Subject: Open fibre laser cutter for 1500 x 3000 sheet, 200 a year

Hello,

We sell machines to small sheet metal shops. They ask for an open fibre laser cutting machine that takes a whole 1500 x 3000 mm sheet, and we want to build 200 a year.

It must cut mild steel to 14 mm, stainless to 6 mm and aluminium to 5 mm; the heaviest sheet is about 500 kg. Thin sheet is pushed over by hand from our trolley, whose top is 760 mm high. Plate over 6 mm comes by crane from above. We need 60 m/min and 0.7 g in both directions, and parts true to 0.2 mm in a metre. Cut-outs tip up, so with the head raised everything that crosses the sheet must clear 14 mm plate by 45 mm.

The machine, with all that sticks out, may take 3.5 x 5.3 m of floor and 1.8 m of height. Our installers' crane limits it to 3.5 t. It may draw 15 kW at 400 V, three-phase, without chiller and extraction blower, which stand beside it.

Shops run two shifts in iron dust and won't grease anything daily. One person must be able to clear up to 200 kg of slag and scrap by hand from one long side.

The extraction hose is 200 mm. Gas lines end in G1/4: oxygen at 10 bar, nitrogen at 30 bar, air at 16 bar. The shop fences the area; the fence's door switch, stop buttons and laser warning lamp must connect to the machine, and nothing may start with the door open.

Our works saws, laser-cuts, bends, rolls, welds, turns, mills (also long frames), grinds and paints. Outside firms cast, forge, extrude, mould, heat-treat, plate and make electronics, and we buy drives, guides and optics from the trade.

Regards,
Product management

The designer's answer:

**Sheet still, head moving**

The floor limit settles the layout. If the sheet moved lengthwise under a fixed bridge, the bed would need twice 3 m, and I have 5.3 m for everything. A second, exchangeable table fails the same way. Moved crosswise, up to 500 kg of sheet and its table would have to follow each contour at 0.7 g. So the sheet lies still and a gantry carries the head over it. The body becomes 4400 x 2300 mm. The table sits 110 mm right of the body's middle, because the cables and the gantry's drag chain need a trough along the left flank.

A 14 mm sheet weighs 1.5 x 3 x 0.014 x 7850 = 495 kg. It rests on 61 loose steel slats, 3 mm thick at 50 mm pitch, standing in four slotted combs. With the slats' own 150 kg the table carries 6.4 kN. An inner comb takes about 37% of that over three spans of up to 1015 mm, which gives 100 N m. Under its slots 8 x 50 mm of steel remain, so the stress is about 30 MPa. The slat tips are 745 mm high, and two loading balls at the front reach 754 mm, just under the trolley's 760.

**A bed that is also the fume duct**

The bed is two welded ladders of steel tube: 200 x 150 x 10 on top and 150 x 150 x 8 below, tied by cross tubes. I consider cast iron for the long members. With 20 mm walls they would weigh some 680 kg more than the tubes and take a 3 t machine past 3.5 t. The tubes are also hollow, and I use that. Ports in the top tubes draw fume from three bays into a rear manifold and out through a 200 mm pipe. The ports narrow from 100 to 80 to 60 mm toward the manifold, to even out the bays.

Welding pulls such a frame out of true, so it is stress relieved first. Then a portal mill cuts the seats for rail and rack on both pads in one set-up. The seats are cut 4 mm deep into the pads, which takes up what warp is left.

Slag falls through six hoppers into three drawers that come out to the right. With 200 kg shared, a drawer weighs about 90 kg. Its four wheels, rated 80 kg each, roll on the floor, so the frame needs no slides. At 5% rolling resistance it takes 44 N to pull.

**Drives for 60 m/min**

For the long axis I first look at a ball screw. At 20 mm lead it must turn at 3000 rpm, but a 32 mm screw 3.5 m long whirls at about 600. Racks have no such limit, so both long axes use module 2 racks and 30-tooth pinions, 188.5 mm a turn.

- Gantry: two 1.5 kW servos, 2000 rpm through 5:1, give 75 m/min. Peak force is 2 x 21.5 x 5 x 0.97 / 0.03 = 6950 N. About 300 kg at 0.7 g needs 2060 N.
- Carriage: 3000 rpm through 8:1 gives 71 m/min. Its 64 kg need 440 N; the motor's rated torque gives 618 N.

A limit sensor acts 35 mm before each gantry buffer. At peak force 300 kg stops from 1 m/s in 22 mm, and the rotors add a little.

The head moves on a 16 x 10 ball screw. The motor gives 718 N against a load of 170 N, and it has a brake, since this screw runs back under weight.

**The beam**

A 200 x 150 x 6 steel tube weighs about 66 kg, but its 6 mm wall, once milled flat, is too thin for the rail screws' M6 threads. Welded pads would add about 20 kg, plus stress relief. An extruded 6063-T6 section, 230 x 147 mm, weighs about 69 kg with its 20 mm thick seats and locating ledges already in it. At 200 beams a year it earns its die. The top and bottom walls alone give 22 x 10^6 mm4, so the carriage bends it by less than 0.07 mm over 1984 mm. The head hangs 325 mm before the top rail, so the second rail sits on the beam's front face and takes the tilt.

The beam's ends are dowelled to seats on 22 mm steel saddles. The carriage and slide are milled 6061 plates, to keep the moving mass down.

**Light, dust and people**

A 3 kW source would draw about 5 kW more than the 1.5 kW one and take the machine from 13 to 18 kW. A 1 kW source generally gives out near 10 mm. I choose 1.5 kW. The source sits at the rear behind a 4 mm spark wall, and its fibre runs through all three drag chains.

Bellows cover rails and racks of both long axes, and a pump with a 2 litre tank oils guides, nut and racks. The drives sit in a closed front cabinet with filtered air. A safety relay drops the contactors, the drives' torque and the source's safety input. An M12 socket at the rear takes the fence's switch, stop buttons and lamp; with it unplugged, neither drives nor laser start.

**Making and building it**

Most covers are 2 mm DC01, laser-cut, bent and powder coated. That needs no tooling at 200 a year, but asks for relief cuts beside flanges that end inside a blank. The large blanks that hands meet are brushed to break their edges by 0.3 mm. Guides, racks, reducers, servos, head, source, chains, bellows and switchgear are bought.

The frame is welded, relieved, milled, painted and levelled on ten wedges. Rails, racks, the table with its slats, the source and the front cabinet with its switchgear follow, then the end seats and the beam, which is set on their dowels. The gantry's drives, the carriage and the Z axis come next, and the pinions are set in mesh. Then come bellows, decks and console, then wiring, fibre and head, then the remaining covers, and last doors and drawers.

**Check against the brief**

- Field: 1504 x 3004 mm between limit switches as drawn, but not yet shown. Only 2 mm is spare on each side, so a sheet must lie straight, and the switches' real switching points are to be measured. Where one acts too early, its dog must move outward, for which it needs slots instead of round holes.
- Cutting thickness: to be tested.
- 500 kg sheet: met, about 30 MPa in the combs, whose S235 yields at 235.
- Trolley: met, balls at 754 mm.
- Crane loading: missed at one rear corner, met elsewhere. There the parked head hood overhangs about 110 x 110 mm, and plate must be slid under it.
- Speed: met, 75 and 71 m/min. Acceleration: met by calculation; the gantry's mass is still to be weighed.
- 0.2 mm in a metre: to be tested. Pinion backlash of 0.12 mm takes more than half of it, and the reducers add theirs, 0.009 mm for each arc minute. Before release the jack screws must set a closer mesh, and the reducers' order must limit their backlash.
- Clearance: met. The head hood is lowest at 813 mm, 54 mm over 14 mm plate.
- Floor: met with the drawers in, 3.12 x 4.76 m with the console swung out, and 4.95 m long with a cabinet door open. A drawer needs another 1.7 m beside the machine while it is emptied, which goes past the 3.5 m. Height: met, 1612 mm at the top of the Z stroke.
- Mass: to be weighed. Another make of this size weighs 3000 kg dry, under the 3.5 t. Power: met, 1.73 x 400 V x 19 A = 13 kW of the 15.
- Slag: met by calculation if it falls evenly; with all 200 kg in one drawer the pull rises to about 110 N. It also depends on the shop's floor.
- No daily greasing: met, a stroke of the pump takes 1.2 cm3, so its tank lasts over 1600 strokes. Life over two shifts in dust: to be tested.
- Extraction hose: met. Gas: the unions at the rear take the G1/4 lines, the air's through its regulator; valves and fittings are rated for 40 bar, the oxygen regulator for 10 and the air regulator for 20; hoses and blocks are to be tested bare, with water at 1.43 x 30 = 43 bar, and then dried. The head's optics must stay dry, so its maker must confirm 30 bar before it is tested with nitrogen at that pressure.
- Fence: met for drives and laser, missed for the gas valves and the oil pump. These are switched by the I/O board, not by the safety relay, and can start with the door open.

Some weak spots remain. The beam is open, so goggles and the fence are essential, and the fence needs panels that stop the beam's light, since mesh lets reflections out. The machine's own emergency stops are on the left flank and the rear; the loading and drawer sides rely on the fence's buttons. The extraction has no dampers and always draws on all three bays, so the flow that they need together must be worked out before a blower is chosen. The X chain bends the fibre at 150 mm on its pitch line, which is the fibre's minimum, with no margin; pulled tight against the chain's inner wall, it would bend at about 130 mm. The right pinion passes the side panels' flanges at 6 mm, so those panels must be hung with care and the gap gauged over the whole travel before the first run.

The model below is still without these points; 1 to 4 must be in it before release, and 5 must be answered by then:

1. Add stop buttons on the front and the right flank, in series with the others.
2. Feed the gas valves and the oil pump through a contactor that the safety relay drops.
3. Give the X and Z chains larger radii, so that the fibre keeps its 150 mm even at the inner wall; the Z chain now leaves it 146 mm.
4. Lengthen the bed and the gantry's travel by 150 mm at the rear, so that the hood parks clear of the sheet; with a door open that makes 5.10 m. A switch in the source's interlock must bar the beam on this stretch, where it would cut through the rear deck behind the spark wall.
5. Ask the buyer whether a drawer may stand in the aisle while it is emptied.

design.py (build123d, millimetres) builds the pieces and their assembly, and ends with product, the parts list, where each made piece names the folder of its shop programs. Its other words: bodies: what moves as one, the first standing still; joins: how the copies of a body hold; joints: a tree, each at 0 in the pose drawn; stops: copies that meet at the end of a range; couples: gears, screws, belts and cables; order: each copy with the way it comes from, and how far; show: about six seconds of the product at work; slings: cloth or cord fast to two bodies; carries: the load of its use; yearly: how many are made in a year; spec: the ratings, loads, sizes and flows of such a product; drives: what moves each axis; tools: tool points with their payload; harnesses: wires and cables with their ends, holds and runs, cut to length. Part 1 of 9:

FILE: design.py
"""Open fibre laser sheet cutter, 1500 x 3000. x = 0 is the table's middle, y = 0 the cabinet's front, z = 0 the floor.

Tubes, plates and bought units are drawn about their own origin. Covers are drawn about the datum of their module:
the bed's and gantry's about the machine's origin, the carriage's about its middle plane, the console's about its post.
"""

import math
from collections import namedtuple

from build123d import *


SIDES = (1, -1)  # right, left
SHEET = 2  # panels and covers
SEAM = 1  # half the gap between two panels
RELIEF = 2  # beside a flange that ends inside its blank
EDGE_BREAK = 0.3  # cut edges that a hand meets

# Body
RIGHT, LEFT, LENGTH = 1040, -1260, 4400
MIDDLE = (RIGHT + LEFT) / 2
DECK_Z = 730
RIM_Z = DECK_Z - SHEET  # what the decks lie on
SKIRT_Z, ARCH_Z, SILL_Z = 75, 145, 640  # side panels: lowest edge, edge over the drawers, edge under the gantry
CORNER_R, NOSE_Z = 110, 658
NOSE_SLOPE = math.atan2(RIM_Z - NOSE_Z, CORNER_R)
SEAMS_Y = (240, 1250, 3250)
FRONT_EAR_Y, REAR_EAR_Y = (320, 395), (4080, 4155)
FRONT_ARCH_Y, REAR_ARCH_Y = (350, 420), (4040, 4110)
SILL_FLANGE, FINGER_GAP = 10, 29  # the flange ends short of the right pinion; the saddle's end passes it and the rear ear's at this gap
LID_W, LID_LIP = 220, 30  # before the Y chain the left panels' flange is the cable trough's lid
PANEL_SCREW_Z = (205, 570)  # the left panels open on the cable ways
PANEL_SCREW_Y = (300, 1190, 1310, 1935, 2565, 3190, 3310, 4330)
TAB_W, TAB_X, HOOK_X = 30, 1012, 992  # the right panels hang on hooks and are screwed beside the bellows
TAB_Y, HOOK_Y = (190, 425, 1190, 1310, 2250, 3190, 3310, 4310), (400, 900, 1400, 3080, 3560, 4100)
FRONT_DECK_Y, REAR_DECK_Y = 320, 3380  # their edges at the table
DECK_END_Y = LENGTH - SHEET - 0.5
GUARD_X = (793, 896)  # the hoods pass 12 from the lip
GUARD_CAP_Y, LEFT_CAP_X = 4175, 1000
STRAP_X, STRAP_T = [-810 + 375 * k for k in range(5)], 4
BALL_X, BALL_Y, BALL_HOLES, BALL_FLANGE = 500, 276, 56, 2  # before the nozzle's reach
BALL_PLATE_W, BALL_PLATE_Y, BALL_PLATE_T = 100, (248, FRONT_DECK_Y), 3
BALL_POST_T, BALL_POST_Y = 8, 312

# Cabinet and doors
CABINET_X, CABINET_Y, CABINET_Z = 832, 280, (100, 642)
WING_X, WING_Y = -1032, 110  # the cabinet's shallow wing before the left ladder
DOOR_W, DOOR_H, DOOR_D, DOOR_Z, DOOR_GAP = 898, 450, 22, 145, 3
DOOR_X = [MIDDLE + s * (DOOR_W + DOOR_GAP) / 2 for s in SIDES]
PIVOT_Y = 14
PIVOT_Z = DOOR_Z - DOOR_GAP + PIVOT_Y + 1
HINGE_X, HINGE_T, HINGE_LUG_T, HINGE_BORE, DOOR_STOP_T = 380, 12, 8, 10.2, 4  # from the door's middle; the open door bears a kneeling man
STAY_R, STAY_ANGLE, STAY_RIM, DOOR_SWING = 76, 70, 14, 90  # the open door hangs on a screw in each hinge's quadrant
STAY_WASHER, STAY_SPRING_T, STAY_SPRING_SET = (20, 10.5, 1.6), 0.5, 0.8  # 225 N pinch one quadrant of each door and brake it with 10 N m
SEAL_W, SEAL_Y, JAMB_T, LINTEL_H, DOOR_RIB = 12, 13, 4, 30, 18
LINTEL_L, SILL_TOP = 2 * DOOR_W + 30, CABINET_Z[0] + SHEET + LINTEL_H
OPENING_W = 2 * DOOR_W + 3 * DOOR_GAP
LOCK_X, LOCK_Z, LOCK_CAM = 345, 563, 45
VENT_X, VENT_Z, VENT_W, VENT_CUT = 235, 315, 160, 132
PLATE_Y, PLATE_T, PLATE_W, PLATE_Z, PLATE_SCREW_Z = 264, 4, 1560, (150, 610), (230, 540)  # mounting plate

# Frame
FRAME_X = RIGHT - SHEET
FRAME_Y = (121, 4392)
CAP_T = 6
TOP_W, TOP_H, TOP_WALL, TOP_Z = 200, 150, 10, 605
POST_W, WALL, LIGHT_WALL, LOWER_Z = 150, 8, 6, 130
TOP_X, TOP_MID_Z = FRAME_X - TOP_W / 2, TOP_Z - TOP_H / 2
POST_X, LOWER_MID_Z = FRAME_X - POST_W / 2, LOWER_Z + POST_W / 2
BAY_X = FRAME_X - TOP_W
FOOT_Y = (196, 1115, 2205, 3385, 4317)
POST_Y = sorted([*FOOT_Y, 660, 1660, 2790, 3850])
WEDGE_L, WEDGE_W, WEDGE_H, WEDGE_X = 190, 105, 50, 1035
WEDGE_Y = (160, *FOOT_Y[1:])
FOOT_L, FOOT_W, FOOT_T, FOOT_X = 190, 160, 20, POST_X + 5
LEG_H = LOWER_Z - WEDGE_H - FOOT_T
OUTRIGGER_W, OUTRIGGER_REACH = 100, 170  # the front left foot stands out under the cabinet's corner
CROSS_W, BAY_PITCH, BAYS = 100, 1015, 3
CROSS_Y = [CABINET_Y + CROSS_W / 2 + BAY_PITCH * k for k in range(BAYS)]
BAY_L = BAY_PITCH - CROSS_W
BUTT_Y = CROSS_Y[2]  # guards and channels are made in two lengths, which meet here
GUARD_L = BUTT_Y - FRONT_DECK_Y - 2 * SEAM
REAR_CROSS_Y, REAR_CROSS_H = LENGTH - SHEET - CROSS_W / 2, 60
LOWER_CROSS_Y = (CROSS_Y[0], *[y + (POST_W - CROSS_W) / 2 for y in FOOT_Y[1:4]])
SHELF_Y = (3850, REAR_CROSS_Y)
MANIFOLD_W, MANIFOLD_H = 200, 300
MANIFOLD_Y = CROSS_Y[-1] + CROSS_W / 2 + BAY_L + MANIFOLD_W / 2
PIPE_D, PIPE_WALL, PIPE_Z, PIPE_OUT = 200, 3, 425, 50
CLEAN_OUT, CLEAN_OUT_Z, DUCT_COVER, DUCT_COVER_HOLES = (136, 100, 10), TOP_MID_Z - 15, (180, 130, 8), 160  # each top tube is swept out from its rear end, level with its floor
SPINE_W, SPINE_H = 60, 100
HOPPER_T, HOPPER_Z, OUTLET_W, OUTLET_Y = 3, (133, 480), 370, (155, 555)
HOPPER_W, HOPPER_X = BAY_X - SPINE_W / 2, (BAY_X + SPINE_W / 2) / 2
DECK_POST, BUTT_POST = 30, 60
GUARD_BRACKET_T, GUARD_BRACKET_L, GUARD_BRACKET_HOLES = 6, 90, (22, 82)  # carries a guard's front end out over the bellows
SPARK_WALL_Y, SPARK_WALL_T, SPARK_WALL_FLANGE = REAR_DECK_Y + 6, 4, 45  # it shuts the cutting bay off from gas, fibre and source, and carries the rear deck
LIFT_X, LIFT_T, LIFT_W, LIFT_Z, LIFT_HOLE = 700, 20, 76, (505, 615), 32  # lugs for four shackles of 3.25 t: foot and eye
FRONT_LIFT = (950, 319)  # all four stand outside the cutting field
CHANNEL_T, TROUGH_T, CHANNEL_H, CHANNEL_END_Y, TROUGH_Z, DUCT_Z = 3, 4, 55, 4365, 541, 174
SOURCE_X, SOURCE_W, SOURCE_L, SOURCE_H = 450, 440, 560, 150
HATCH_W, HATCH_H, HATCH_Z = 560, 220, 410

# Table
SLAT_T, SLAT_L, SLAT_H, SLAT_PITCH, SLATS, SLAT_Y, TIP_Z = 3, 1580, 80, 50, 61, 335, 745
TOOTH_PITCH, TOOTH_H, TEETH = 40, 24, 39
COMB_X, COMB_T, COMB_H, COMB_SLOT = (-765, -255, 255, 765), 8, 90, 40
BAR_W, BAR_T = 40, 10
BAR_Y = (342, *CROSS_Y[1:], 3355)

# Drawers
DRAWER_Y, DRAWER_X = [y + (CROSS_W + sum(OUTLET_Y)) / 2 for y in CROSS_Y], 1065  # under the hoppers' outlets
FRONT_W, FRONT_Z, FRONT_D = 570, (10, 122), 25
TRAY_W, TRAY_L, TRAY_Z, TRAY_RIM = 490, 1715, (14, 116), 15
HANDLE_D, HANDLE_WALL, HANDLE_W, HANDLE_OUT, HANDLE_R, HANDLE_Z = 25, 2.5, 410, 115, 50, 66
WHEEL_D, WHEEL_W, WHEEL_X, BOSS_T = 60, 20, (-450, -1650), 15  # all four roll on the floor
STOP_EAR_D, STOP_EAR_OUT, STOP_EAR_Z = 52, 14, (72, 104)  # an ear on each side of the front stops on its runner's end
RUNNER_X, RUNNER_T, RUNNER_Z, RUNNER_PLAY, RUNNER_FLARE = 915, 3, 75, 5, (62, 40)  # the flare: its length, and how far it opens a side

# Guides: rail width, height, waist, pitch, hole, counterbore, its depth; block top, gap, width, length, steel length, holes, thread, its depth
Guide = namedtuple("Guide", "w h waist pitch hole head sink top gap block_w block_l steel_l holes thread deep")
GUIDE_30 = Guide(28, 26, 20.5, 80, 9, 14, 12, 45, 6, 60, 97.4, 70, 40, 8, 10)
GUIDE_25 = Guide(23, 22, 16.6, 60, 7, 11, 9, 40, 5.5, 48, 84, 58, 35, 6, 8)
GUIDE_15 = Guide(15, 15, 11, 60, 4.5, 7.5, 5.3, 28, 4.3, 34, 61.4, 39.4, 26, 4, 5)
# Servos: flange, bolt circle, hole, spigot, its height, flange thickness, shaft, its length, body length, encoder cover
Servo = namedtuple("Servo", "square circle hole spigot spigot_h flange d shaft length encoder")
SERVO_130 = Servo(130, 145, 9, 110, 6, 12, 22, 55, 156, 90)
SERVO_80 = Servo(80, 90, 6.6, 70, 3, 8, 19, 35, 112, 76)
SERVO_60 = Servo(60, 70, 5.5, 50, 3, 7.5, 14, 30, 136, 56)
# Planetary reducers: as the servos, then key, centre thread, motor plate, screws, motor, ratio
Reducer = namedtuple("Reducer", "square circle hole spigot spigot_h flange d shaft length key tap plate thread servo ratio")
REDUCER_115 = Reducer(115, 130, 9, 110, 12, 10, 32, 65, 128, 10, 12, 130, 8, SERVO_130, 5)
REDUCER_90 = Reducer(90, 100, 6.6, 80, 10, 8, 22, 48, 97, 6, 8, 90, 6, SERVO_80, 8)  # the carriage's 64 kg come to 9 kg cm2 at the motor
HUB_WALL, CLAMP_GRIP = 13, 5  # the clamp hubs on the motor shafts
MESH_BLOCK_L, JACK_L, JACK_Z, MESH_TRAVEL = 16, 25, 6, 4  # a jack screw sets each pinion's mesh
MODULE, PINION_TEETH, PINION_FACE, BACKLASH = 2, 30, 22, 0.12
PINION_R, RACK_PITCH = MODULE * PINION_TEETH / 2, math.pi * MODULE
RACK_W, RACK_HOLE_TEETH, RACK_HOLE_IN, RACK_SINK = 24, 20, 13, 7
RACK_HOLES, RACK_HOLE_PITCH = {"Y rack": 13, "X rack": 14}, RACK_HOLE_TEETH * RACK_PITCH
RACK_L = {rack: holes * RACK_HOLE_PITCH for rack, holes in RACK_HOLES.items()}
RACK_PIN_D, RACK_PIN_L, RACK_PIN_IN, RACK_PIN_HOLE = 6, 32, 10, 14  # a dowel keeps each rack in pitch

# Y axis
Y_RANGE, Y_OVERRUN = (-57, 3017), 35  # a sensor meets its dog so far before the buffer; the gantry stops from 1 m/s within 26
PAD_X, PAD_Y, PAD_Z, SHOULDER = (879, 969), (360, 4230), 625, 4
Y_RAIL_X, Y_RAIL_Y, Y_RAIL_L = 906, 2294, 3720
Y_BLOCK_Y = (560, 1068)
Y_DRIVE_X, Y_DRIVE_Y = 992, 870
Y_RACK_Y = Y_DRIVE_Y - 17 * RACK_PITCH
SADDLE_X, SADDLE_Y, SADDLE_T = (870, 1034, 1072), (508, 970, 1122), 22
SADDLE_Z = PAD_Z + GUIDE_30.top
SADDLE_TOP = SADDLE_Z + SADDLE_T
Y_DRIVE_Z = SADDLE_TOP + REDUCER_115.spigot_h
Y_PLATE, Y_PLATE_SLOTS = (124, 180), (80, 150)
END_T, END_TOP = 6, 830  # the end seat's plates, which carry bellows and hood
SKIRT_X = 1031  # a strip under each saddle keeps fingers from the pinion
Y_BUFFER, Y_BUFFER_Z = (30, 20, 8), 667
Y_STOP_L, Y_STOP_T, Y_STOP_FOOT, Y_STOP_H = 58, 16, 24, Y_BUFFER_Z - PAD_Z + Y_BUFFER[0] / 2
Y_STOP_Y = (SADDLE_Y[0] - END_T + Y_RANGE[0] - Y_BUFFER[1], SADDLE_Y[2] + END_T + Y_RANGE[1] + Y_BUFFER[1])
Y_BELLOWS_X, Y_BELLOWS_Z, Y_BELLOWS_Y = (848, RIGHT - SILL_FLANGE - FINGER_GAP), (609, 712), (206, 4382)
Y_FOLD, Y_FOLDS = 28, 70  # a fold closes to 3 and opens to 48: the pack has 19 to spare when the buffer is met
BELLOWS_FLANGE = 4
BELLOWS_STRIP_W, BELLOWS_STRIP_X = 16, (866, 989)  # the stiffeners in the Y bellows' folds slide on these
BED_GAP = 8  # between what rides on the gantry and the bed's unmilled faces

# Gantry
BEAM_X, BEAM_Y, BEAM_Z = 1065, (520, 750), (823, 970)
BEAM_STEP_Y, BEAM_STEP_Z = 556, 922
BEAM_MID_Y = sum(BEAM_Y) / 2
SEAT_X, SEAT_W, SEAT_T = 992, 156, 15
LEDGE_W, EYE_X = 6, 560  # shoulders for the X rails and rack, and M10 for two lifting eyes
HOOD_IN, HOOD_OUT = 908, {1: 1082, -1: 1230}
HOOD_Y = (500, 778, 1130)
HOOD_Z, HOOD_LOW_Z, HOOD_HEM_Z, HOOD_NOTCH_Z, HOOD_HEEL = 1045, 1000, 648, 716, (1072, 790)
HOOD_R, HOOD_LOW_R = 50, 30
HOOD_SLOPE, HOOD_LOW_SLOPE = (70, 81), (38, 45)  # run and rise of the inner shoulders
BAND_H, BAND_W, BAND_BAR_Z = 18, 255, (740, 950)

# X axis
CARRIAGE_X, X_END, X_OVERRUN = -600, 782, 30  # the carriage stops from 1 m/s within 22
X_RANGE = (-X_END - CARRIAGE_X, X_END - CARRIAGE_X)
X_RAIL_L, X_TOP_RAIL_Y, X_FRONT_RAIL_Z, X_BLOCK_X = 1840, 680, 950, 57
X_DRIVE_X, X_DRIVE_Y = -40, 772
X_RACK_X = CARRIAGE_X + X_DRIVE_X - 38 * RACK_PITCH
CARRIAGE_T, TOP_PLATE_X, TOP_PLATE_Y = 20, 100, 865
TOP_PLATE_Z = BEAM_Z[1] + GUIDE_25.top
CARRIAGE_TOP = TOP_PLATE_Z + CARRIAGE_T
X_DRIVE_Z = CARRIAGE_TOP + REDUCER_90.spigot_h
X_PLATE, X_PLATE_SLOTS = (100, 120), (50, 104)
X_BUFFER, X_BUFFER_Y, X_BUFFER_Z = (20, 20, 6), 605, 983
X_END_T = 4
X_STOP_X = X_END + TOP_PLATE_X + X_END_T + X_BUFFER[1]
X_BELLOWS_X, X_BELLOWS_Y, X_BELLOWS_Z = BEAM_X, (511, 773), (924, 1017)
X_FOLD, X_FOLDS = 21, 52  # a fold closes to 3 and opens to 34: the pack has 15 to spare when the buffer is met

# Z axis
Z_RANGE, Z_OVERRUN, Z_DOG_SET = (-68, 70), 8, 3  # the slide stops from 0.5 m/s within 5; slots set the dog up or down
Z_SWITCHES = (Z_RANGE[0] + Z_OVERRUN, Z_RANGE[1] - Z_OVERRUN)  # at the lower one the nozzle is 5 under the tips of new slats
Z_STOP, Z_STOP_X, Z_STOP_STUD = (20, 20, 10), 35, 15
UPRIGHT_X, UPRIGHT_Z = 110, (830, 1183)
UPRIGHT_BACK = BEAM_STEP_Y - GUIDE_25.top
UPRIGHT_Y = UPRIGHT_BACK - CARRIAGE_T
UPRIGHT_REBATE = UPRIGHT_BACK - X_BELLOWS_Y[0] + 1  # along both rear edges, for the X bellows
UPRIGHT_EDGE_Y = UPRIGHT_Y + (CARRIAGE_T - UPRIGHT_REBATE) / 2
RIB_W, RIB_H, Z_SHOULDER = 18, 24, 3
Z_RAIL_X, Z_RAIL_Z, Z_RAIL_L, Z_BLOCK_Z = 57, 1008, 340, (939, 1070)
SLIDE_X, SLIDE_T, SLIDE_Z = 78, 15, (890, 1105)
SLIDE_BACK = UPRIGHT_Y - RIB_H - GUIDE_15.top
SLIDE_Y = SLIDE_BACK - SLIDE_T
SUPPORT_AXIS, SUPPORT_EAR, SUPPORT_HOLES = 25, 35, 46  # BK12 and BF12
SCREW_Y, SCREW_Z, SCREW_D, SCREW_L, LEAD = UPRIGHT_Y - SUPPORT_AXIS, 1109, 16, 230, 10
NUT_Z, NUT_D, NUT_RIM, NUT_CIRCLE, NUT_FLANGE, HOUSING_W, HOUSING_H = 1015, 28, 48, 38, 10, 84, 40  # ball nut 16
NUT_ANGLES = (0, 45, 135, 180, 225, 315)
Z_MOTOR_T, Z_ARM_T, KEY_WAY = 12, 15, (12.5, 9, 5.5)
GUSSET_X, GUSSET_T, GUSSET_L, GUSSET_TOE = 92, 12, 125, 20
HEAD_AXIS, HEAD_L, HEAD_HOLES, HEAD_HOLE_Z, NOZZLE_Z = 74, 377.5, (84, 60), 109.3, 800
HEAD_Y = SLIDE_Y - HEAD_AXIS
FIBRE_PLUG_D, FIBRE_BODY_Z, FIBRE_PLUG_Z = 25, HEAD_L + 75, HEAD_L + 100

# Head cover: y and z of its side's corners, their outside radii, and the black panel's corners
COVER_X = UPRIGHT_X + SHEET
COVER = [(288, 813), (243, 1040), (290, 1340), (970, 1340), (970, 1060), (888, 992)]
COVER_R = (100, 25, 2 * SHEET, 2 * SHEET)
COVER_ARCH = [(777, 992), (777, 1020), (508, 1020), (508, 813)]
COVER_SEAM_Y, ROOF_STRIP_Y = 720, 365  # before the seam a hood draws off to the front; the part behind it holds the lines and stays
COVER_LAP_Y, COVER_WINDOW_Z = 490, (1065, 1270)
COVER_PANEL = [(305, 841, 5), (262, 1041, 5), (306, 1302, 5), (950, 1302, 5), (950, 1070, 5), (893, 1026, 5), (502, 1026, 2), (502, 835, 5)]
NOTCH_W, NOTCH_Z = 112, 938
GAUGE_Y, GAUGE_Z, GAUGE_X, GAUGE_D = 732, 1168, 83, 63
GAS_BLOCK = (40, 40, 168)
COVER_BAR_Y = 855
ARM_STAY_T, ARM_RIB, ARM_RIB_L, ARM_RIB_X = 5, 25, 300, -320  # the X chain's arm stands on the cover bar and is stiffened by two tubes

# Drag chains: link height, width, inside height, inside width, bend radius, pitch, bracket, hole, fixed run, moving run
Chain = namedtuple("Chain", "h w inner_h inner_w r pitch bracket hole fixed moving")
Y_CHAIN = Chain(64, 120, 45, 100, 175, 70, 60, 6.6, 140, 1540)
X_CHAIN = Chain(64, 100, 45, 75, 150, 70, 60, 6.6, 140, 700)
Z_CHAIN = Chain(50, 80, 35, 60, 160, 50, 30, 6.6, 60, 35)  # its moving end stands clear over the drawn fibre plug
CHAINS = {"X": X_CHAIN, "Y": Y_CHAIN, "Z": Z_CHAIN}
Y_CHAIN_X, Y_LOOP_Y = -1162, 2660
CHAIN_LIFT, SHOE_CHEEK, SHOE_PLAY = 4, 3, 0.2  # the fixed end lies in a shoe on the trough, tray or post
Y_CHAIN_Z = TROUGH_Z + TROUGH_T + CHAIN_LIFT
Y_CHAIN_TOP = Y_CHAIN_Z + 2 * Y_CHAIN.r + Y_CHAIN.h
X_LOOP_X, X_CHAIN_Y, X_CHAIN_Z = -152, 1035, 845
X_CHAIN_TOP = X_CHAIN_Z + CHAIN_LIFT + 2 * X_CHAIN.r + X_CHAIN.h
Z_CHAIN_Y, Z_LOOP_Z = 705, 1392
Z_PAD_T, Z_PAD_H = 25, 120
Z_LOOP_Y = Z_CHAIN_Y + CHAIN_LIFT - Z_CHAIN.r - Z_CHAIN.h / 2
CHAIN_TRAY_X, CHAIN_TRAY_Y, TRAY_ARM_X, TRAY_ARM_T = 900, (-60, 92), (-780, -260, 260, 780), 10
TRAY_TONGUE_X = 1020  # it carries the lines behind the left motor
HOOD_WAY_Y, HOOD_WAY_Z = 955, 915  # the hoods' notch at the tray's ends
CHAIN_ARM_T, CHAIN_POST_T = 6, 4

# Console
ARM_X, ARM_Y, ARM_Z, ARM_W, ARM_WALL, ARM_TOP = -1572, 125, 522, 50, 3, 1015
ARM_PLATE_Y, ARM_PLATE_Z, ARM_PLATE_T = (45, 228), (475, 590), 8
STUB_Y, STUB_W, STUB_H, STUB_PLATE_T = 190, 80, 100, 10
PLUG_T, FRICTION_T, LUG_T, LUG_BORE, STOP_R, SWIVEL = 15, 3, 8, 12.2, 32, 60
DISC_T, DISC_SET, SWIVEL_NUT_H = 1.5, 1.7, 6  # two jammed nuts press the disc spring from 2.05 to 2500 N, and the console holds 9 N m
LUG_Z = ARM_TOP + PLUG_T + FRICTION_T
DESK_W, DESK_Y, DESK_Z, DESK_T = 450, (-285, -105, -84), 872, 4  # from the post: front edge, rear edge, bend
NECK_W, NECK_L, TILT = 180, 410, 16
MONITOR_W, MONITOR_H, MONITOR_D, MONITOR_UP = 450, 326, 45, 325

# Electrics and services
Unit = namedtuple("Unit", "w h d holes_x holes_y diagonal", defaults=[False])  # a bought unit on a flange with screw holes; diagonal: in two corners only
UNITS = {
    "Y drive": Unit(80, 180, 180, 68, 168, True),
    "X drive": Unit(70, 168, 180, 58, 156, True),
    "Z drive": Unit(40, 168, 170, 0, 160),
    "Computer": Unit(260, 204, 80, 200, 192),
    "Height controller": Unit(160, 124, 45, 140, 112, True),
    "Transformer": Unit(192, 170, 175, 150, 150),
    "Oxygen regulator": Unit(50, 80, 110, 0, 66),
    "Flow switch": Unit(30, 64, 80, 0, 50),
}
UNIT_FLANGE, UNIT_EAR = 4, 12
Gear = namedtuple("Gear", "w h d nose shoulder poles pitch tiers")  # on rails 35 x 7.5; tiers: how far each row of terminals stands off the plate
RAIL_GEAR = {
    "End clip": Gear(8, 45, 30, 30, 22, 1, 8, ()),
    "Main breaker": Gear(53.4, 85, 68, 45, 44, 3, 17.8, (30,)),
    "Branch breaker": Gear(53.4, 85, 68, 45, 44, 3, 17.8, (30,)),
    "Transformer breaker": Gear(53.4, 85, 68, 45, 44, 3, 17.8, (30,)),
    "Control breaker": Gear(17.8, 85, 68, 45, 44, 1, 17.8, (30,)),
    "Contactor": Gear(45, 85, 97, 51, 68, 3, 13, (50, 20)),
    "Safety relay": Gear(67.5, 100, 115, 80, 95, 12, 5.4, (60, 40, 20)),
    "Power supply": Gear(63, 125, 113, 110, 100, 4, 7.5, (95,)),
    "Earth terminal": Gear(10.2, 48, 42, 33, 31.5, 1, 10.2, (32,)),
    "Neutral terminal": Gear(15.6, 48, 42, 33, 31.5, 3, 5.2, (32,)),
}
COIL_ROW = RAIL_GEAR["Contactor"]._replace(poles=4, pitch=9)  # a contactor's rear terminals: A1, its mirror contact, A2
DIN_H, DIN_LIP, TERMINAL_D = 7.5, 5.5, 7
DIN_ROWS = {  # x, z, length, devices from the left
    "Device rail": (-495, 272, 510, ["End clip", *["Branch breaker"] * 2, "Main breaker", "Transformer breaker", *["Earth terminal"] * 6, "Neutral terminal", *["Control breaker"] * 2, *["Contactor"] * 3, "End clip"]),
    "Supply rail": (-350, 482, 180, ["End clip", "Safety relay", "Power supply", "End clip"]),
}
DRIVE_Z = 380
Duct = namedtuple("Duct", "z length w h")
DUCT_X, DUCT_WALL, DUCT_PITCH, DUCT_SLOT = -720, 2, 20, 10
DUCT_FLOOR_SLOT = 12  # along the duct: each screw has 4 of play either way
DUCTS = {"Power duct": Duct(170, 840, 40, 80), "Signal duct": Duct(600, 1440, 60, 100), "Switch duct": Duct(375, 480, 40, 80)}
BOARD_X, BOARD_Z, BOARD_W, BOARD_H, BOARD_T, BOARD_LIFT = 290, 440, 380, 100, 1.6, 10
BOARD_HOLES = [(x, y) for x in (-184, -70, 70, 184) for y in (-44, 44)]
LIMITS = [f"{axis} {end} limit" for axis, ends in (("y", ("front", "rear")), ("x", ("right", "left")), ("z", ("lower", "upper"))) for end in ends]
GASES = ("oxygen", "nitrogen", "air")
BOARD_ROW = ["supply", "safety", "height", "monitor", "source", None, *LIMITS, None, *GASES, "pump", "regulator"]  # one plug under each slot of the duct
BOARD_PLUGS = {plug: f"J{k + 1}" for k, plug in enumerate([*filter(None, BOARD_ROW), "card", "fan"])}
BOARD_PLUG_X = {**{plug: (k - (len(BOARD_ROW) - 1) / 2) * DUCT_PITCH for k, plug in enumerate(BOARD_ROW) if plug}, "card": 20, "fan": 160}
FUSE_PEGS, D_SUB_EARS = [(-156.2, y) for y in (16, 2, -12)], [(BOARD_PLUG_X["card"] + x, 9.12 - BOARD_H / 2) for x in (-23.55, 23.55)]  # D-sub 25
SWITCH_Z, SWITCH_HOLES, RESET_Z, REAR_STOP_X, BUTTON_HOLE = 660, 48, 609, 750, 22.3  # 22 hole
GUARD_SOCKET_X, GUARD_SOCKET_D, GUARD_SOCKET_L = 640, 16, 22  # M12, 8 poles: the fence's door switch or light curtain, its stop buttons and its laser warning lamp
SERVICE_X, SERVICE_W, SERVICE_L, SERVICE_T = -540, 520, 560, 6
PARTITION, PARTITION_H = [(-38, -235), (-38, -10), (-255, -10)], 200
VALVE_X, VALVE_BLOCK = (-42, 0, 42), (140, 60, 50)  # oxygen, nitrogen, air
G_QUARTER, G_PITCH, PORT_DEPTH = 13.16, 1.337, 15  # G1/4
CAVITY_D, CAVITY_PITCH = 19.05, 1.588  # cavity 08, 3/4-16
PUMP_X, PUMP_HOLES, PUMP_HOLE_Z = -720, 197, 142  # well to the side of the oxygen inlet, its outlets turned away from it
PUMP_WAYS = ((PUMP_X + 150, 490), (PUMP_X - 120, 400))  # x and z of the grommets for its cable and its tubes
SENSOR_L, SENSOR_NUT, SENSOR_GAP, DOG_L, DOG_W = 60, 37, 2, 50, 18  # from the sensing face to its tail, to its lock nut, and to the dog
Y_SENSOR_X, Y_SENSOR_Y, X_SENSOR_X, X_SENSOR_Y, Z_SENSOR_X, Z_SENSOR_Z = 955, (535, 1068), 60, 643, -75, (1042, 1182)
SENSOR_EAR, SENSOR_EAR_R = 13, 11  # round the upper Z sensor; the two stand so far apart that the flag covers each as far as the stop
SENSOR_SPACER = (18, 12.5, 10)  # it keeps the Y sensors' faces 16 over the rack
Y_SENSOR_Z = SADDLE_TOP + SENSOR_SPACER[2]
Y_DOG_H, X_DOG_H = Y_SENSOR_Z - SENSOR_NUT - SENSOR_GAP - PAD_Z, CARRIAGE_TOP - SENSOR_NUT - SENSOR_GAP - BEAM_Z[1]

# Ways of cables and hoses
Shell = namedtuple("Shell", "w h depth stand")  # a socket's mouth, round if it has no h; how far its plug goes in and stands out
SHELLS = {
    "M12": Shell(12, 0, 9, 40), "M17": Shell(17, 0, 10, 52), "M23": Shell(23, 0, 12, 64), "SMA": Shell(6.4, 0, 4, 14), "barrel": Shell(6.3, 0, 9.5, 24),
    "RJ45": Shell(12, 6.9, 13, 22), "HDMI": Shell(14, 4.6, 9, 30), "USB-A": Shell(12.5, 5.1, 12, 24), "USB-B": Shell(8.5, 7.8, 9, 24),
    "D-sub 9": Shell(17, 8.4, 6, 34), "D-sub 25": Shell(39, 8.4, 6, 34), "pluggable 5.08 2": Shell(10.4, 8.6, 8, 10), "pluggable 5.08 4": Shell(20.6, 8.6, 8, 10), "pluggable 5.08 6": Shell(30.7, 8.6, 8, 10),
    "pluggable 7.62 4": Shell(30.7, 8.6, 8, 10), "pluggable 7.62 6": Shell(46, 8.6, 8, 10),
}
SOCKET_H = 3
CHANNEL_FLOOR, TROUGH_FLOOR = DUCT_Z + TROUGH_T, TROUGH_Z + TROUGH_T
RISER_X, RISER_Y = (-1228, -1120), (2130, 2330)  # the trough's opening before the Y chain
REAR_CHANNEL_X, REAR_CHANNEL_Y, REAR_CHANNEL_W, REAR_CHANNEL_H = 940, 3620, 170, 30
REAR_FLOOR = LOWER_Z + POST_W + CHANNEL_T
WING_WAY_Y, WING_WAY_Z = 80, {way: 600 - 70 * k for k, way in enumerate(("signals", "console", "services", "feeder", "power", "motors"))}
COVER_WAY_Y, COVER_WAY_Z, COVER_SLOT = {"motors": 905, "signals": 858, "media": 690}, 1185, 40
FIBRE_BEND, FIBRE_WAY_Z = 155, 1152  # the source's maker asks R 150 at least; where the fibre enters the head cover
FIBRE_REST_Y, FIBRE_REST_Z, FIBRE_REST = 690, 664, (175, 50, 4)  # in the left hood the fibre turns back in a loop, whose foot is tied to this strip
GROMMET, SMALL_GROMMET, GROMMET_LIP = 32, 20, 3  # holes
POST_WAY_Z = ARM_TOP - 45
GAS_D, WATER_D, MAINS_D, GLAND_D, UNION_D, FITTING_L, ELBOW_MOUTH = 8, 6, 13.4, 25, 14, 20, (24, 15)
UNION_X, UNION_Z = [-580 + 60 * k for k in range(5)], 330  # water out and in, oxygen, nitrogen, air
Comb = namedtuple("Comb", "w h gap tongue pitch")  # the strain relief at a chain's end; gap: from its ties to the chain's mouth
COMBS, COMB_FOOT = {"Chain comb": Comb(80, 21, 35, 25, 25), "Tray comb": Comb(72, 21, 95, 90, 25), "Z comb": Comb(56, 25.5, 1, 68, 18)}, 24
TIE_BRIDGE, TIE_SLOT, MOUNT_W, MOUNT_H = 8, (6, 3), 19, 5
BOND_X, BOND_Z = -808, 490  # the earth screw through the cabinet's wall into the frame
LOCK_WASHER, BIMETAL_WASHER = (11, 0.7, 12), (15, 6.5, 1)  # DIN 6798 A: across, thick, teeth; the other lies between a copper lug and aluminium
STRAP_STUD_X, STRAP_STUD_Y, STRAP_STUD_Z, STUD_L, STUD_FLANGE = (170, 320), 60, PIVOT_Z + 45, 12, 1  # the doors' earth straps: from the body's middle

# Oil
FELT_TEETH, FELT_FACE, FELT_DROP, FELT_BORE = 16, 20, 19, 12
FELT_R = MODULE * FELT_TEETH / 2
OIL_D, OIL_BORE, OIL_ELBOW = 4, 2.5, (16, 9)  # the elbow's mouth: reach and height
METER_BAR, METER_PITCH, METER_OUT, METER_FEED = 16, 16, 30, 20


# Screws: head diameter, head height, key
CAP_HEADS = {4: (7, 4, 3), 5: (8.5, 5, 4), 6: (10, 6, 5), 8: (13, 8, 6), 10: (16, 10, 8), 12: (18, 12, 10)}  # ISO 4762
BUTTON_HEADS = {4: (7.6, 2.2, 2.5), 5: (9.5, 2.75, 3), 6: (10.5, 3.3, 4)}  # ISO 7380
SUNK_HEADS = {4: (8.96, 2.48, 2.5)}  # ISO 10642
SCREW_STANDARDS = {"Cap": "ISO4762", "Button": "ISO7380", "Black button": "ISO7380", "Countersunk": "ISO10642"}
CLEARANCE = {4: 4.5, 5: 5.5, 6: 6.6, 8: 9, 10: 11, 12: 13.5}
PITCH = {4: 0.7, 5: 0.8, 6: 1, 8: 1.25, 10: 1.5, 12: 1.75}
Clinch = namedtuple("Clinch", "piece hole d h")  # self-clinching nuts
CLINCH_NUTS = {4: Clinch("Clinch nut", 5.4, 7.9, 2), 6: Clinch("Large clinch nut", 8.7, 11, 4)}

UP, DOWN, TO_RIGHT, TO_LEFT, BACK, FORWARD = (0, 0, 1), (0, 0, -1), (1, 0, 0), (-1, 0, 0), (0, 1, 0), (0, -1, 0)
ORIGIN = Location()
CUT = Mode.SUBTRACT
ON_BASE = (Align.CENTER, Align.CENTER, Align.MIN)


# ---------------------------------------------------------------- Places


def frame(at, z, x=None):
    """A place whose z axis, and x axis if given, point along these directions."""
    return Location(Plane(origin=at, x_dir=x, z_dir=z))


def point(place, *at):
    return (place * Pos(*at)).position


def piece_of(copy):
    return copy.rsplit("-", 1)[0]


def place_of(copy):
    return PLACES[piece_of(copy)][int(copy.rsplit("-", 1)[1]) - 1]


def direction(place, way):
    return point(place, *way) - place.position


def grid(a, b):
    return [(i * a / 2, j * b / 2) for i in SIDES for j in SIDES]


def corners(circle):
    """Four holes at 45 degrees on a bolt circle."""
    return grid(circle / math.sqrt(2), circle / math.sqrt(2))


def polar(r, degrees):
    return r * math.cos(math.radians(degrees)), r * math.sin(math.radians(degrees))


def row(count, pitch):
    return [(k - (count - 1) / 2) * pitch for k in range(count)]


def rail_holes(guide, length):
    return row(int((length - 20) // guide.pitch) + 1, guide.pitch)


def oil_port(place, guide, end, plate, turn):
    """An elbow on the plate over a guide block's end cap."""
    return place * Pos(end * (guide.block_l + guide.steel_l) / 4, 0, guide.top + plate) * Rot(0, 0, turn)


def oiler_outlets(ways):
    return [frame((x, METER_OUT, METER_BAR / 2), BACK) for x in row(ways, METER_PITCH)]


def oiler_feeds(ways):
    return [frame((x, -METER_FEED, METER_BAR / 2), FORWARD) for x in row(2, (ways + 1.5) * METER_PITCH)]


def comb_place(piece, chain, comb, moving):
    """Before a chain's fixed or moving end, with x toward the bend. The Z chain is held by its inner faces."""
    run, outer, inner = (chain.moving, 2 * chain.r + chain.h, 2 * chain.r) if moving else (chain.fixed, -CHAIN_LIFT, chain.h + CHAIN_LIFT)
    inside = chain is Z_CHAIN
    return PLACES[piece][0] * frame((-run - chain.bracket - comb.gap, 0, inner if inside else outer), UP if moving == inside else DOWN, TO_RIGHT)


def shoe_place(piece, chain):
    """Under a chain's fixed end, with x toward the bend."""
    height, way = (chain.h + CHAIN_LIFT, DOWN) if chain is Z_CHAIN else (-CHAIN_LIFT, UP)
    return PLACES[piece][0] * frame((-chain.fixed - chain.bracket / 2, 0, height), way, TO_RIGHT)


def on_plate(x, z, lift=0):
    """A place on the cabinet's mounting plate."""
    return frame((x, PLATE_Y - lift, z), FORWARD, TO_RIGHT)


def duct_screws(length):
    """In a wiring duct's floor."""
    return [(length / 2 + x, -10) for x in row(length // 360 + 1, 340)]


def hopper_rim(run):
    """How far a hopper wall's inner face stands off the tube that its outer edge touches."""
    return HOPPER_T * math.sin(math.atan2(HOPPER_Z[1] - HOPPER_Z[0], run)) + 0.05


# A hopper's inner corners, from the middle of its bay's front: half width, front y, rear y, z
HOPPER_MOUTH = (HOPPER_W / 2 - hopper_rim((HOPPER_W - OUTLET_W) / 2), hopper_rim(OUTLET_Y[0]), BAY_L - hopper_rim(BAY_L - OUTLET_Y[1]), HOPPER_Z[1])
HOPPER_OUTLET = (OUTLET_W / 2, *OUTLET_Y, HOPPER_Z[0])


def hopper_wall(start, end):
    """The corners of the wall between two edges (side, 1 front or 2 rear), and its middle plane."""
    a, b, d, c = [Vector(side * level[0], level[k], level[3]) for level in (HOPPER_MOUTH, HOPPER_OUTLET) for side, k in (start, end)]
    normal = (b - a).cross(d - a).normalized()
    return (a, b, c, d), Plane(origin=a - normal * math.copysign(HOPPER_T / 2, normal.Z), x_dir=b - a, z_dir=normal)


HOPPER_FRONT, HOPPER_REAR = hopper_wall((-1, 1), (1, 1)), hopper_wall((-1, 2), (1, 2))
HOPPER_SIDES = [hopper_wall((s, 1), (s, 2)) for s in SIDES]
HOPPERS = [Pos(s * HOPPER_X, y + CROSS_W / 2, 0) for y in CROSS_Y for s in SIDES]
DRAWERS = [Pos(DRAWER_X, y, 0) for y in DRAWER_Y]
AXLES = [frame((x, s * TRAY_W / 2, WHEEL_D / 2), (0, s, 0), TO_RIGHT) for x in WHEEL_X for s in SIDES]
DOORS = [frame((x, 0, DOOR_Z + DOOR_H / 2), BACK, TO_LEFT) for x in DOOR_X]
HINGES = [(x + s * HINGE_X, s) for x in DOOR_X for s in SIDES]
HINGE_PINS = [(0, 0), polar(STAY_R, STAY_ANGLE)]
LOCKS = [frame((x + s * LOCK_X, 0, LOCK_Z), FORWARD, UP) for x in DOOR_X for s in SIDES]
VENTS = [frame((x + s * VENT_X, 0, VENT_Z), FORWARD, TO_RIGHT) for x, s in zip(DOOR_X, SIDES)]
NOSE = Pos(MIDDLE, 0, NOSE_Z) * Rot(math.degrees(NOSE_SLOPE), 0, 0)
CARRIAGE = Pos(CARRIAGE_X, 0, 0)
HEAD = Pos(CARRIAGE_X, HEAD_Y, NOZZLE_Z)
SCREW = frame((CARRIAGE_X, SCREW_Y, SCREW_Z), DOWN, TO_RIGHT)
NUT = frame((CARRIAGE_X, SCREW_Y, NUT_Z), DOWN, TO_RIGHT)
Y_DRIVES = [frame((s * Y_DRIVE_X, Y_DRIVE_Y, Y_DRIVE_Z), DOWN, TO_LEFT) for s in SIDES]
X_DRIVE = frame((CARRIAGE_X + X_DRIVE_X, X_DRIVE_Y, X_DRIVE_Z), DOWN, BACK)
RACK_PIN = {rack: Pos(holes % 2 * RACK_HOLE_PITCH / 2, -RACK_HOLE_IN, 0) for rack, holes in RACK_HOLES.items()}  # between two screws
Y_MOTORS = [place * Pos(0, 0, -REDUCER_115.length) for place in Y_DRIVES]
X_MOTOR = X_DRIVE * Pos(0, 0, -REDUCER_90.length)
Z_MOTOR = frame((CARRIAGE_X, SCREW_Y, UPRIGHT_Z[1] + Z_MOTOR_T), DOWN, TO_LEFT)
GAUGE = frame((CARRIAGE_X + GAUGE_X, GAUGE_Y, GAUGE_Z), TO_RIGHT, BACK)
GAS_PORTS = [GAUGE * Pos(0, 0, -GAS_BLOCK[0] / 2) * port for port in (frame((0, 30, 0), BACK, DOWN) * Rot(0, 0, 20), frame((-GAS_BLOCK[1] / 2, -30, 0), TO_LEFT, BACK) * Rot(0, 0, 60))]  # supply, head
SERVICE = Pos(SERVICE_X, sum(SHELF_Y) / 2, LOWER_Z + POST_W + SERVICE_T)
VALVES, REGULATOR = SERVICE * Pos(140, -160, 0), SERVICE * Pos(70, 100, 0) * Rot(0, 0, 90)
VALVE_PORTS = [frame((-VALVE_BLOCK[0] / 2, 0, 12), TO_LEFT), *[frame((x, VALVE_BLOCK[1] / 2, VALVE_BLOCK[2] - 17), BACK) for x in VALVE_X]]
REGULATOR_PORTS = [frame((s * UNITS["Oxygen regulator"].w / 2, 0, 18), (s, 0, 0)) for s in SIDES]  # in, out
FLOW_PORTS = [frame((s * 40, 0, UNION_Z - SERVICE.position.Z), (s, 0, 0)) for s in SIDES]  # out, in
MAIN_SWITCH, STOP_BUTTON = [frame((LEFT, y, SWITCH_Z), TO_LEFT, FORWARD) for y in (202, 138)]
STOP_BUTTONS, RESET_BUTTON = [STOP_BUTTON, frame((REAR_STOP_X, LENGTH, SWITCH_Z), BACK, UP)], frame((LEFT, MAIN_SWITCH.position.Y, RESET_Z), TO_LEFT, UP)
CONSOLE = Pos(ARM_X, ARM_Y, 0)
NECK = Pos(0, DESK_Y[2], DESK_Z) * Rot(90 - TILT, 0, 0)  # on the desk's leaning neck: y up it, z toward the operator
Y_BELLOWS_MID, X_BELLOWS_MID = sum(Y_BELLOWS_X) / 2, sum(X_BELLOWS_Y) / 2
X_BELLOWS_IN = TOP_PLATE_X + X_END_T
BELLOWS_L = {
    "Y bellows front": SADDLE_Y[0] - END_T - Y_BELLOWS_Y[0],
    "Y bellows rear": Y_BELLOWS_Y[1] - SADDLE_Y[2] - END_T,
    "X bellows right": X_BELLOWS_X - X_BELLOWS_IN - CARRIAGE_X,
    "X bellows left": X_BELLOWS_X - X_BELLOWS_IN + CARRIAGE_X,
}
FEET = [(s, k) for s in SIDES for k in range(len(FOOT_Y)) if s > 0 or k > 0]  # all but the outrigger
FRONT_POSTS = [(x, FRONT_DECK_Y - 20) for x in STRAP_X]
GUARD_MID = (FRONT_DECK_Y + BUTT_Y) / 2
GUARD_POST_X, GUARD_POST_Y, GUARD_END = GUARD_X[0] + 22, (GUARD_MID, MANIFOLD_Y, REAR_CROSS_Y), 18
GUARD_POSTS = [(s * GUARD_POST_X, y) for s in SIDES for y in GUARD_POST_Y]
REAR_POSTS = [(x, REAR_CROSS_Y) for x in row(2, 1100)]

PLACES = {
    # Frame
    "Levelling wedge": [*[frame((s * WEDGE_X, WEDGE_Y[k], 0), UP, (s, 0, 0)) for s, k in FEET], frame((-WEDGE_X - OUTRIGGER_REACH, WEDGE_Y[0], 0), UP, TO_LEFT)],
    "Foot plate": [*[Pos(s * FOOT_X, FOOT_Y[k], WEDGE_H) for s, k in FEET], Pos(-FOOT_X - OUTRIGGER_REACH, FOOT_Y[0], WEDGE_H)],
    "Leg": [Pos(s * POST_X, FOOT_Y[k], WEDGE_H + FOOT_T) for s, k in FEET],
    "Outrigger": [Pos(-POST_X - OUTRIGGER_REACH / 2, FOOT_Y[0], LOWER_Z - LEG_H / 2)],
    "Lifting lug": [*[frame((s * FRONT_LIFT[0], FRONT_LIFT[1], TOP_Z), BACK, TO_RIGHT) for s in SIDES], *[frame((s * LIFT_X, MANIFOLD_Y + MANIFOLD_W / 2, LIFT_Z[1]), UP, TO_LEFT) for s in SIDES]],
    "Lower tube right": [Pos(POST_X, FRAME_Y[0], LOWER_MID_Z)],
    "Lower tube left": [Pos(-POST_X, FRAME_Y[0], LOWER_MID_Z)],
    "Post": [Pos(s * POST_X, y, LOWER_Z + POST_W) for s in SIDES for y in POST_Y],
    "Top tube right": [Pos(TOP_X, FRAME_Y[0], TOP_MID_Z)],
    "Top tube left": [Pos(-TOP_X, FRAME_Y[0], TOP_MID_Z)],
    "Lower cap": [Pos(s * POST_X, y, LOWER_MID_Z) for s in SIDES for y in (FRAME_Y[0] - CAP_T, FRAME_Y[1])],
    "Top cap": [Pos(s * TOP_X, FRAME_Y[0] - CAP_T, TOP_MID_Z) for s in SIDES],
    "Duct cap": [Pos(s * TOP_X, FRAME_Y[1], TOP_MID_Z) for s in SIDES],
    "Duct cover": [Pos(s * TOP_X, LENGTH, CLEAN_OUT_Z) for s in SIDES],
    "Front lower tube": [Pos(0, LOWER_CROSS_Y[0], LOWER_MID_Z)],
    "Lower cross tube": [Pos(0, y, LOWER_MID_Z) for y in LOWER_CROSS_Y[1:]],
    "Shelf tube": [Pos(0, y, LOWER_MID_Z) for y in SHELF_Y[::-1]],
    "Front upper tube": [Pos(0, CROSS_Y[0], TOP_MID_Z)],
    "Upper cross tube": [Pos(0, y, TOP_MID_Z) for y in CROSS_Y[1:]],
    "Rear upper tube": [Pos(0, REAR_CROSS_Y, TOP_Z - REAR_CROSS_H / 2)],
    "Manifold": [Pos(0, MANIFOLD_Y, TOP_Z - MANIFOLD_H / 2)],
    "Manifold end": [Pos(s * (BAY_X - CAP_T / 2), MANIFOLD_Y, TOP_Z - MANIFOLD_H / 2) for s in SIDES],
    "Fume pipe": [frame((0, MANIFOLD_Y + MANIFOLD_W / 2, PIPE_Z), BACK, TO_RIGHT)],
    "Spine": [Pos(0, y + CROSS_W / 2, TOP_Z - TOP_H + SPINE_H / 2) for y in CROSS_Y],
    "Hopper front": [place * Location(HOPPER_FRONT[1]) for place in HOPPERS],
    "Hopper rear": [place * Location(HOPPER_REAR[1]) for place in HOPPERS],
    "Hopper side": [place * Location(wall[1]) for place in HOPPERS for wall in HOPPER_SIDES],
    "Rail pad right": [Pos(Y_RAIL_X, PAD_Y[0], TOP_Z)],
    "Rail pad left": [Pos(-Y_RAIL_X, PAD_Y[0], TOP_Z)],
    "Bellows anchor": [Pos(s * Y_BELLOWS_MID, y, TOP_Z) for s in SIDES for y in (Y_BELLOWS_Y[0] - END_T, Y_BELLOWS_Y[1])],
    "Bellows strip": [Pos(s * x, sum(Y_BELLOWS_Y) / 2, TOP_Z) for s in SIDES for x in BELLOWS_STRIP_X],
    "Deck post": [Pos(x, y, TOP_Z) for x, y in FRONT_POSTS + GUARD_POSTS + REAR_POSTS],
    "Butt post": [Pos(s * GUARD_POST_X, BUTT_Y, TOP_Z) for s in SIDES],
    "Guard bracket": [frame((s * (GUARD_POST_X - DECK_POST / 2), FRONT_DECK_Y + GUARD_END, TOP_Z), UP, (s, 0, 0)) for s in SIDES],
    "Spark wall": [Pos(0, SPARK_WALL_Y, TOP_Z)],
    "Ball post": [Pos(s * BALL_X, BALL_Y, TOP_Z) for s in SIDES],
    "Console stub": [Pos(-FRAME_X, STUB_Y, TOP_MID_Z)],
    "Stub plate": [Pos(LEFT + SHEET, STUB_Y, TOP_MID_Z)],
    "Rear channel": [Pos(0, REAR_CHANNEL_Y, LOWER_Z + POST_W)],
    # Table
    "Table bar": [Pos(0, y, TOP_Z) for y in BAR_Y],
    "Slat comb": [Pos(x, SLAT_Y, TOP_Z + BAR_T) for x in COMB_X],
    "Slat": [Pos(0, SLAT_Y + k * SLAT_PITCH, TIP_Z - SLAT_H) for k in range(SLATS)],
    "Ball plate": [Pos(s * BALL_X, sum(BALL_PLATE_Y) / 2, DECK_Z) for s in SIDES],
    "Loading ball": [Pos(s * BALL_X, BALL_Y, DECK_Z + BALL_PLATE_T) for s in SIDES],
    # Panels and decks
    "Chain trough": [ORIGIN],
    "Front trough": [ORIGIN],
    "Cable channel": [ORIGIN],
    "Front channel": [ORIGIN],
    "Front panel right": [ORIGIN],
    "Front panel left": [ORIGIN],
    "Middle panel right": [ORIGIN],
    "Middle panel left": [ORIGIN],
    "Rear panel right": [ORIGIN],
    "Rear panel left": [ORIGIN],
    "Panel tab": [Pos(TAB_X, y, TOP_Z) for y in TAB_Y],
    "Panel hook": [Pos(HOOK_X, y, LOWER_Z + POST_W) for y in HOOK_Y],
    "End panel": [ORIGIN],
    "Hatch": [Pos(SOURCE_X, LENGTH, HATCH_Z)],
    "Front guard right": [Pos(0, GUARD_MID, 0)],

    "Front guard left": [Pos(0, GUARD_MID, 0)],
    "Guard right": [ORIGIN],
    "Guard left": [ORIGIN],
    "Front deck": [ORIGIN],
    "Rear deck": [frame((0, (REAR_DECK_Y + DECK_END_Y) / 2, DECK_Z), DOWN, TO_RIGHT)],
    "Nose": [NOSE],
    # Cabinet
    "Front shell": [ORIGIN],
    "Cabinet": [ORIGIN],
    "Cabinet side right": [ORIGIN],
    "Cabinet side left": [ORIGIN],
    "Lintel": [Pos(MIDDLE, (SHEET + DOOR_D) / 2, DOOR_Z + DOOR_H + DOOR_GAP + LINTEL_H / 2)],
    "Sill": [Pos(MIDDLE, (SHEET + DOOR_D) / 2, SILL_TOP - LINTEL_H / 2)],
    "Sill seal": [Pos(MIDDLE, (SHEET + DOOR_D) / 2, SILL_TOP)],
    "Door stop": [Pos(MIDDLE, DOOR_D, DOOR_Z + DOOR_H)],
    "Deck strap": [Pos(x, 0, 0) for x in STRAP_X],
    "Deck tab": [Pos(x - s * 17, 175, RIM_Z) for x, s in zip((RIGHT, LEFT), SIDES)],
    "Hinge arm": [Pos(x, PIVOT_Y, PIVOT_Z) for x, s in HINGES],
    "Hinge lug": [Pos(x - s * ((HINGE_T + HINGE_LUG_T) / 2 + STAY_WASHER[2]), PIVOT_Y, PIVOT_Z) for x, s in HINGES],
    "Hinge screw": [frame((x - s * HINGE_T / 2, PIVOT_Y + y, PIVOT_Z + z), (-s, 0, 0), BACK) for x, s in HINGES for y, z in HINGE_PINS],
    "Jamb": [Pos(MIDDLE + s * (OPENING_W + JAMB_T) / 2, SHEET, DOOR_Z) for s in SIDES],
    "Door seal right": DOORS[:1],
    "Door seal left": DOORS[1:],
    "Door right": DOORS[:1],
    "Door left": DOORS[1:],
    "Lock barrel": LOCKS,
    "Lock plug": LOCKS,
    "Lock cam": LOCKS,
    "Lock nut": LOCKS,
    "Filter fan": VENTS[:1],
    "Outlet filter": VENTS[1:],
    "Mounting plate": [Pos(0, PLATE_Y, 0)],
    "Plate spacer": [frame((x, PLATE_Y + PLATE_T, z), BACK, TO_RIGHT) for x in row(3, PLATE_W / 2 - 20) for z in PLATE_SCREW_Z],
    "Laser source": [Pos(SOURCE_X, sum(SHELF_Y) / 2, LOWER_Z + POST_W)],
    # Drawers
    "Drawer runner": [Pos(0, y, 0) for y in DRAWER_Y],
    "Drawer tray": DRAWERS,
    "Drawer end": [place * Pos(-TRAY_L, 0, 0) for place in DRAWERS],
    "Drawer front": [place * frame((0, 0, sum(FRONT_Z) / 2), TO_LEFT, FORWARD) for place in DRAWERS],
    "Drawer handle": [place * Pos(0, 0, HANDLE_Z) for place in DRAWERS],
    "Axle boss": [place * axle for place in DRAWERS for axle in AXLES],
    "Drawer wheel": [place * axle * Pos(0, 0, BOSS_T + 0.25) for place in DRAWERS for axle in AXLES],
    "Axle screw": [place * axle * Pos(0, 0, BOSS_T) for place in DRAWERS for axle in AXLES],
    # Y axis
    "Y rail": [frame((s * Y_RAIL_X, Y_RAIL_Y, PAD_Z), UP, BACK) for s in SIDES],
    "Y block": [frame((s * Y_RAIL_X, y, PAD_Z), UP, BACK) for s in SIDES for y in Y_BLOCK_Y],
    "Y rack": [frame((s * (Y_DRIVE_X - PINION_R), Y_RACK_Y + k * RACK_L["Y rack"], PAD_Z), UP, (0, -s, 0)) for s in SIDES for k in (0.5, 1.5)],
    "Y stop": [frame((s * Y_RAIL_X, y, PAD_Z), UP, (way, 0, 0)) for s in SIDES for y, way in zip(Y_STOP_Y, SIDES)],
    "Y buffer": [frame((s * Y_RAIL_X, y, Y_BUFFER_Z), (0, way, 0), TO_RIGHT) for s in SIDES for y, way in zip(Y_STOP_Y, SIDES)],
    "Y bellows front": [frame((s * Y_BELLOWS_MID, Y_BELLOWS_Y[0], Y_BELLOWS_Z[0]), UP, BACK) for s in SIDES],
    "Y bellows rear": [frame((s * Y_BELLOWS_MID, SADDLE_Y[2] + END_T, Y_BELLOWS_Z[0]), UP, BACK) for s in SIDES],
    "Y reducer plate": Y_DRIVES,
    "Y reducer": Y_DRIVES,
    "Y reducer shaft": Y_DRIVES,
    "Y reducer hub": Y_DRIVES,
    "Y pinion": Y_DRIVES,
    "Y motor": Y_MOTORS,
    "Y motor shaft": Y_MOTORS,
    "Mesh block": [*[frame((s * (Y_DRIVE_X + Y_PLATE[0] / 2), Y_DRIVE_Y, SADDLE_TOP), UP, (s, 0, 0)) for s in SIDES], frame((CARRIAGE_X + X_DRIVE_X, X_DRIVE_Y + X_PLATE[0] / 2, CARRIAGE_TOP), UP, BACK)],
    "Y chain": [frame((Y_CHAIN_X, Y_LOOP_Y, Y_CHAIN_Z), UP, BACK)],
    "Y chain arm": [Pos(-SADDLE_X[1], Y_LOOP_Y - Y_CHAIN.moving - Y_CHAIN.bracket / 2, SADDLE_TOP)],
    # Gantry
    "Saddle right": [Pos(0, 0, SADDLE_Z)],
    "Saddle left": [Pos(0, 0, SADDLE_Z)],
    "Saddle end": [frame((s * Y_BELLOWS_MID, y, Y_BELLOWS_Z[0]), UP, (s, 0, 0)) for s in SIDES for y in (SADDLE_Y[0] - END_T / 2, SADDLE_Y[2] + END_T / 2)],
    "Pedestal": [Pos(s * SEAT_X, BEAM_MID_Y, SADDLE_TOP) for s in SIDES],
    "Beam seat": [Pos(s * SEAT_X, BEAM_MID_Y, BEAM_Z[0] - SEAT_T) for s in SIDES],
    "Beam dowel": [Pos(s * SEAT_X, BEAM_MID_Y + y, BEAM_Z[0] - 12) for s in SIDES for y in row(2, 190)],
    "Beam": [Pos(0, BEAM_Y[0], BEAM_Z[0])],
    "X rail": [Pos(0, X_TOP_RAIL_Y, BEAM_Z[1]), frame((0, BEAM_STEP_Y, X_FRONT_RAIL_Z), FORWARD, TO_RIGHT)],
    "X rack": [Pos(X_RACK_X + RACK_L["X rack"] / 2, X_DRIVE_Y - PINION_R, BEAM_Z[1])],
    "X stop": [frame((s * X_STOP_X, X_BUFFER_Y, BEAM_Z[1]), UP, (s, 0, 0)) for s in SIDES],
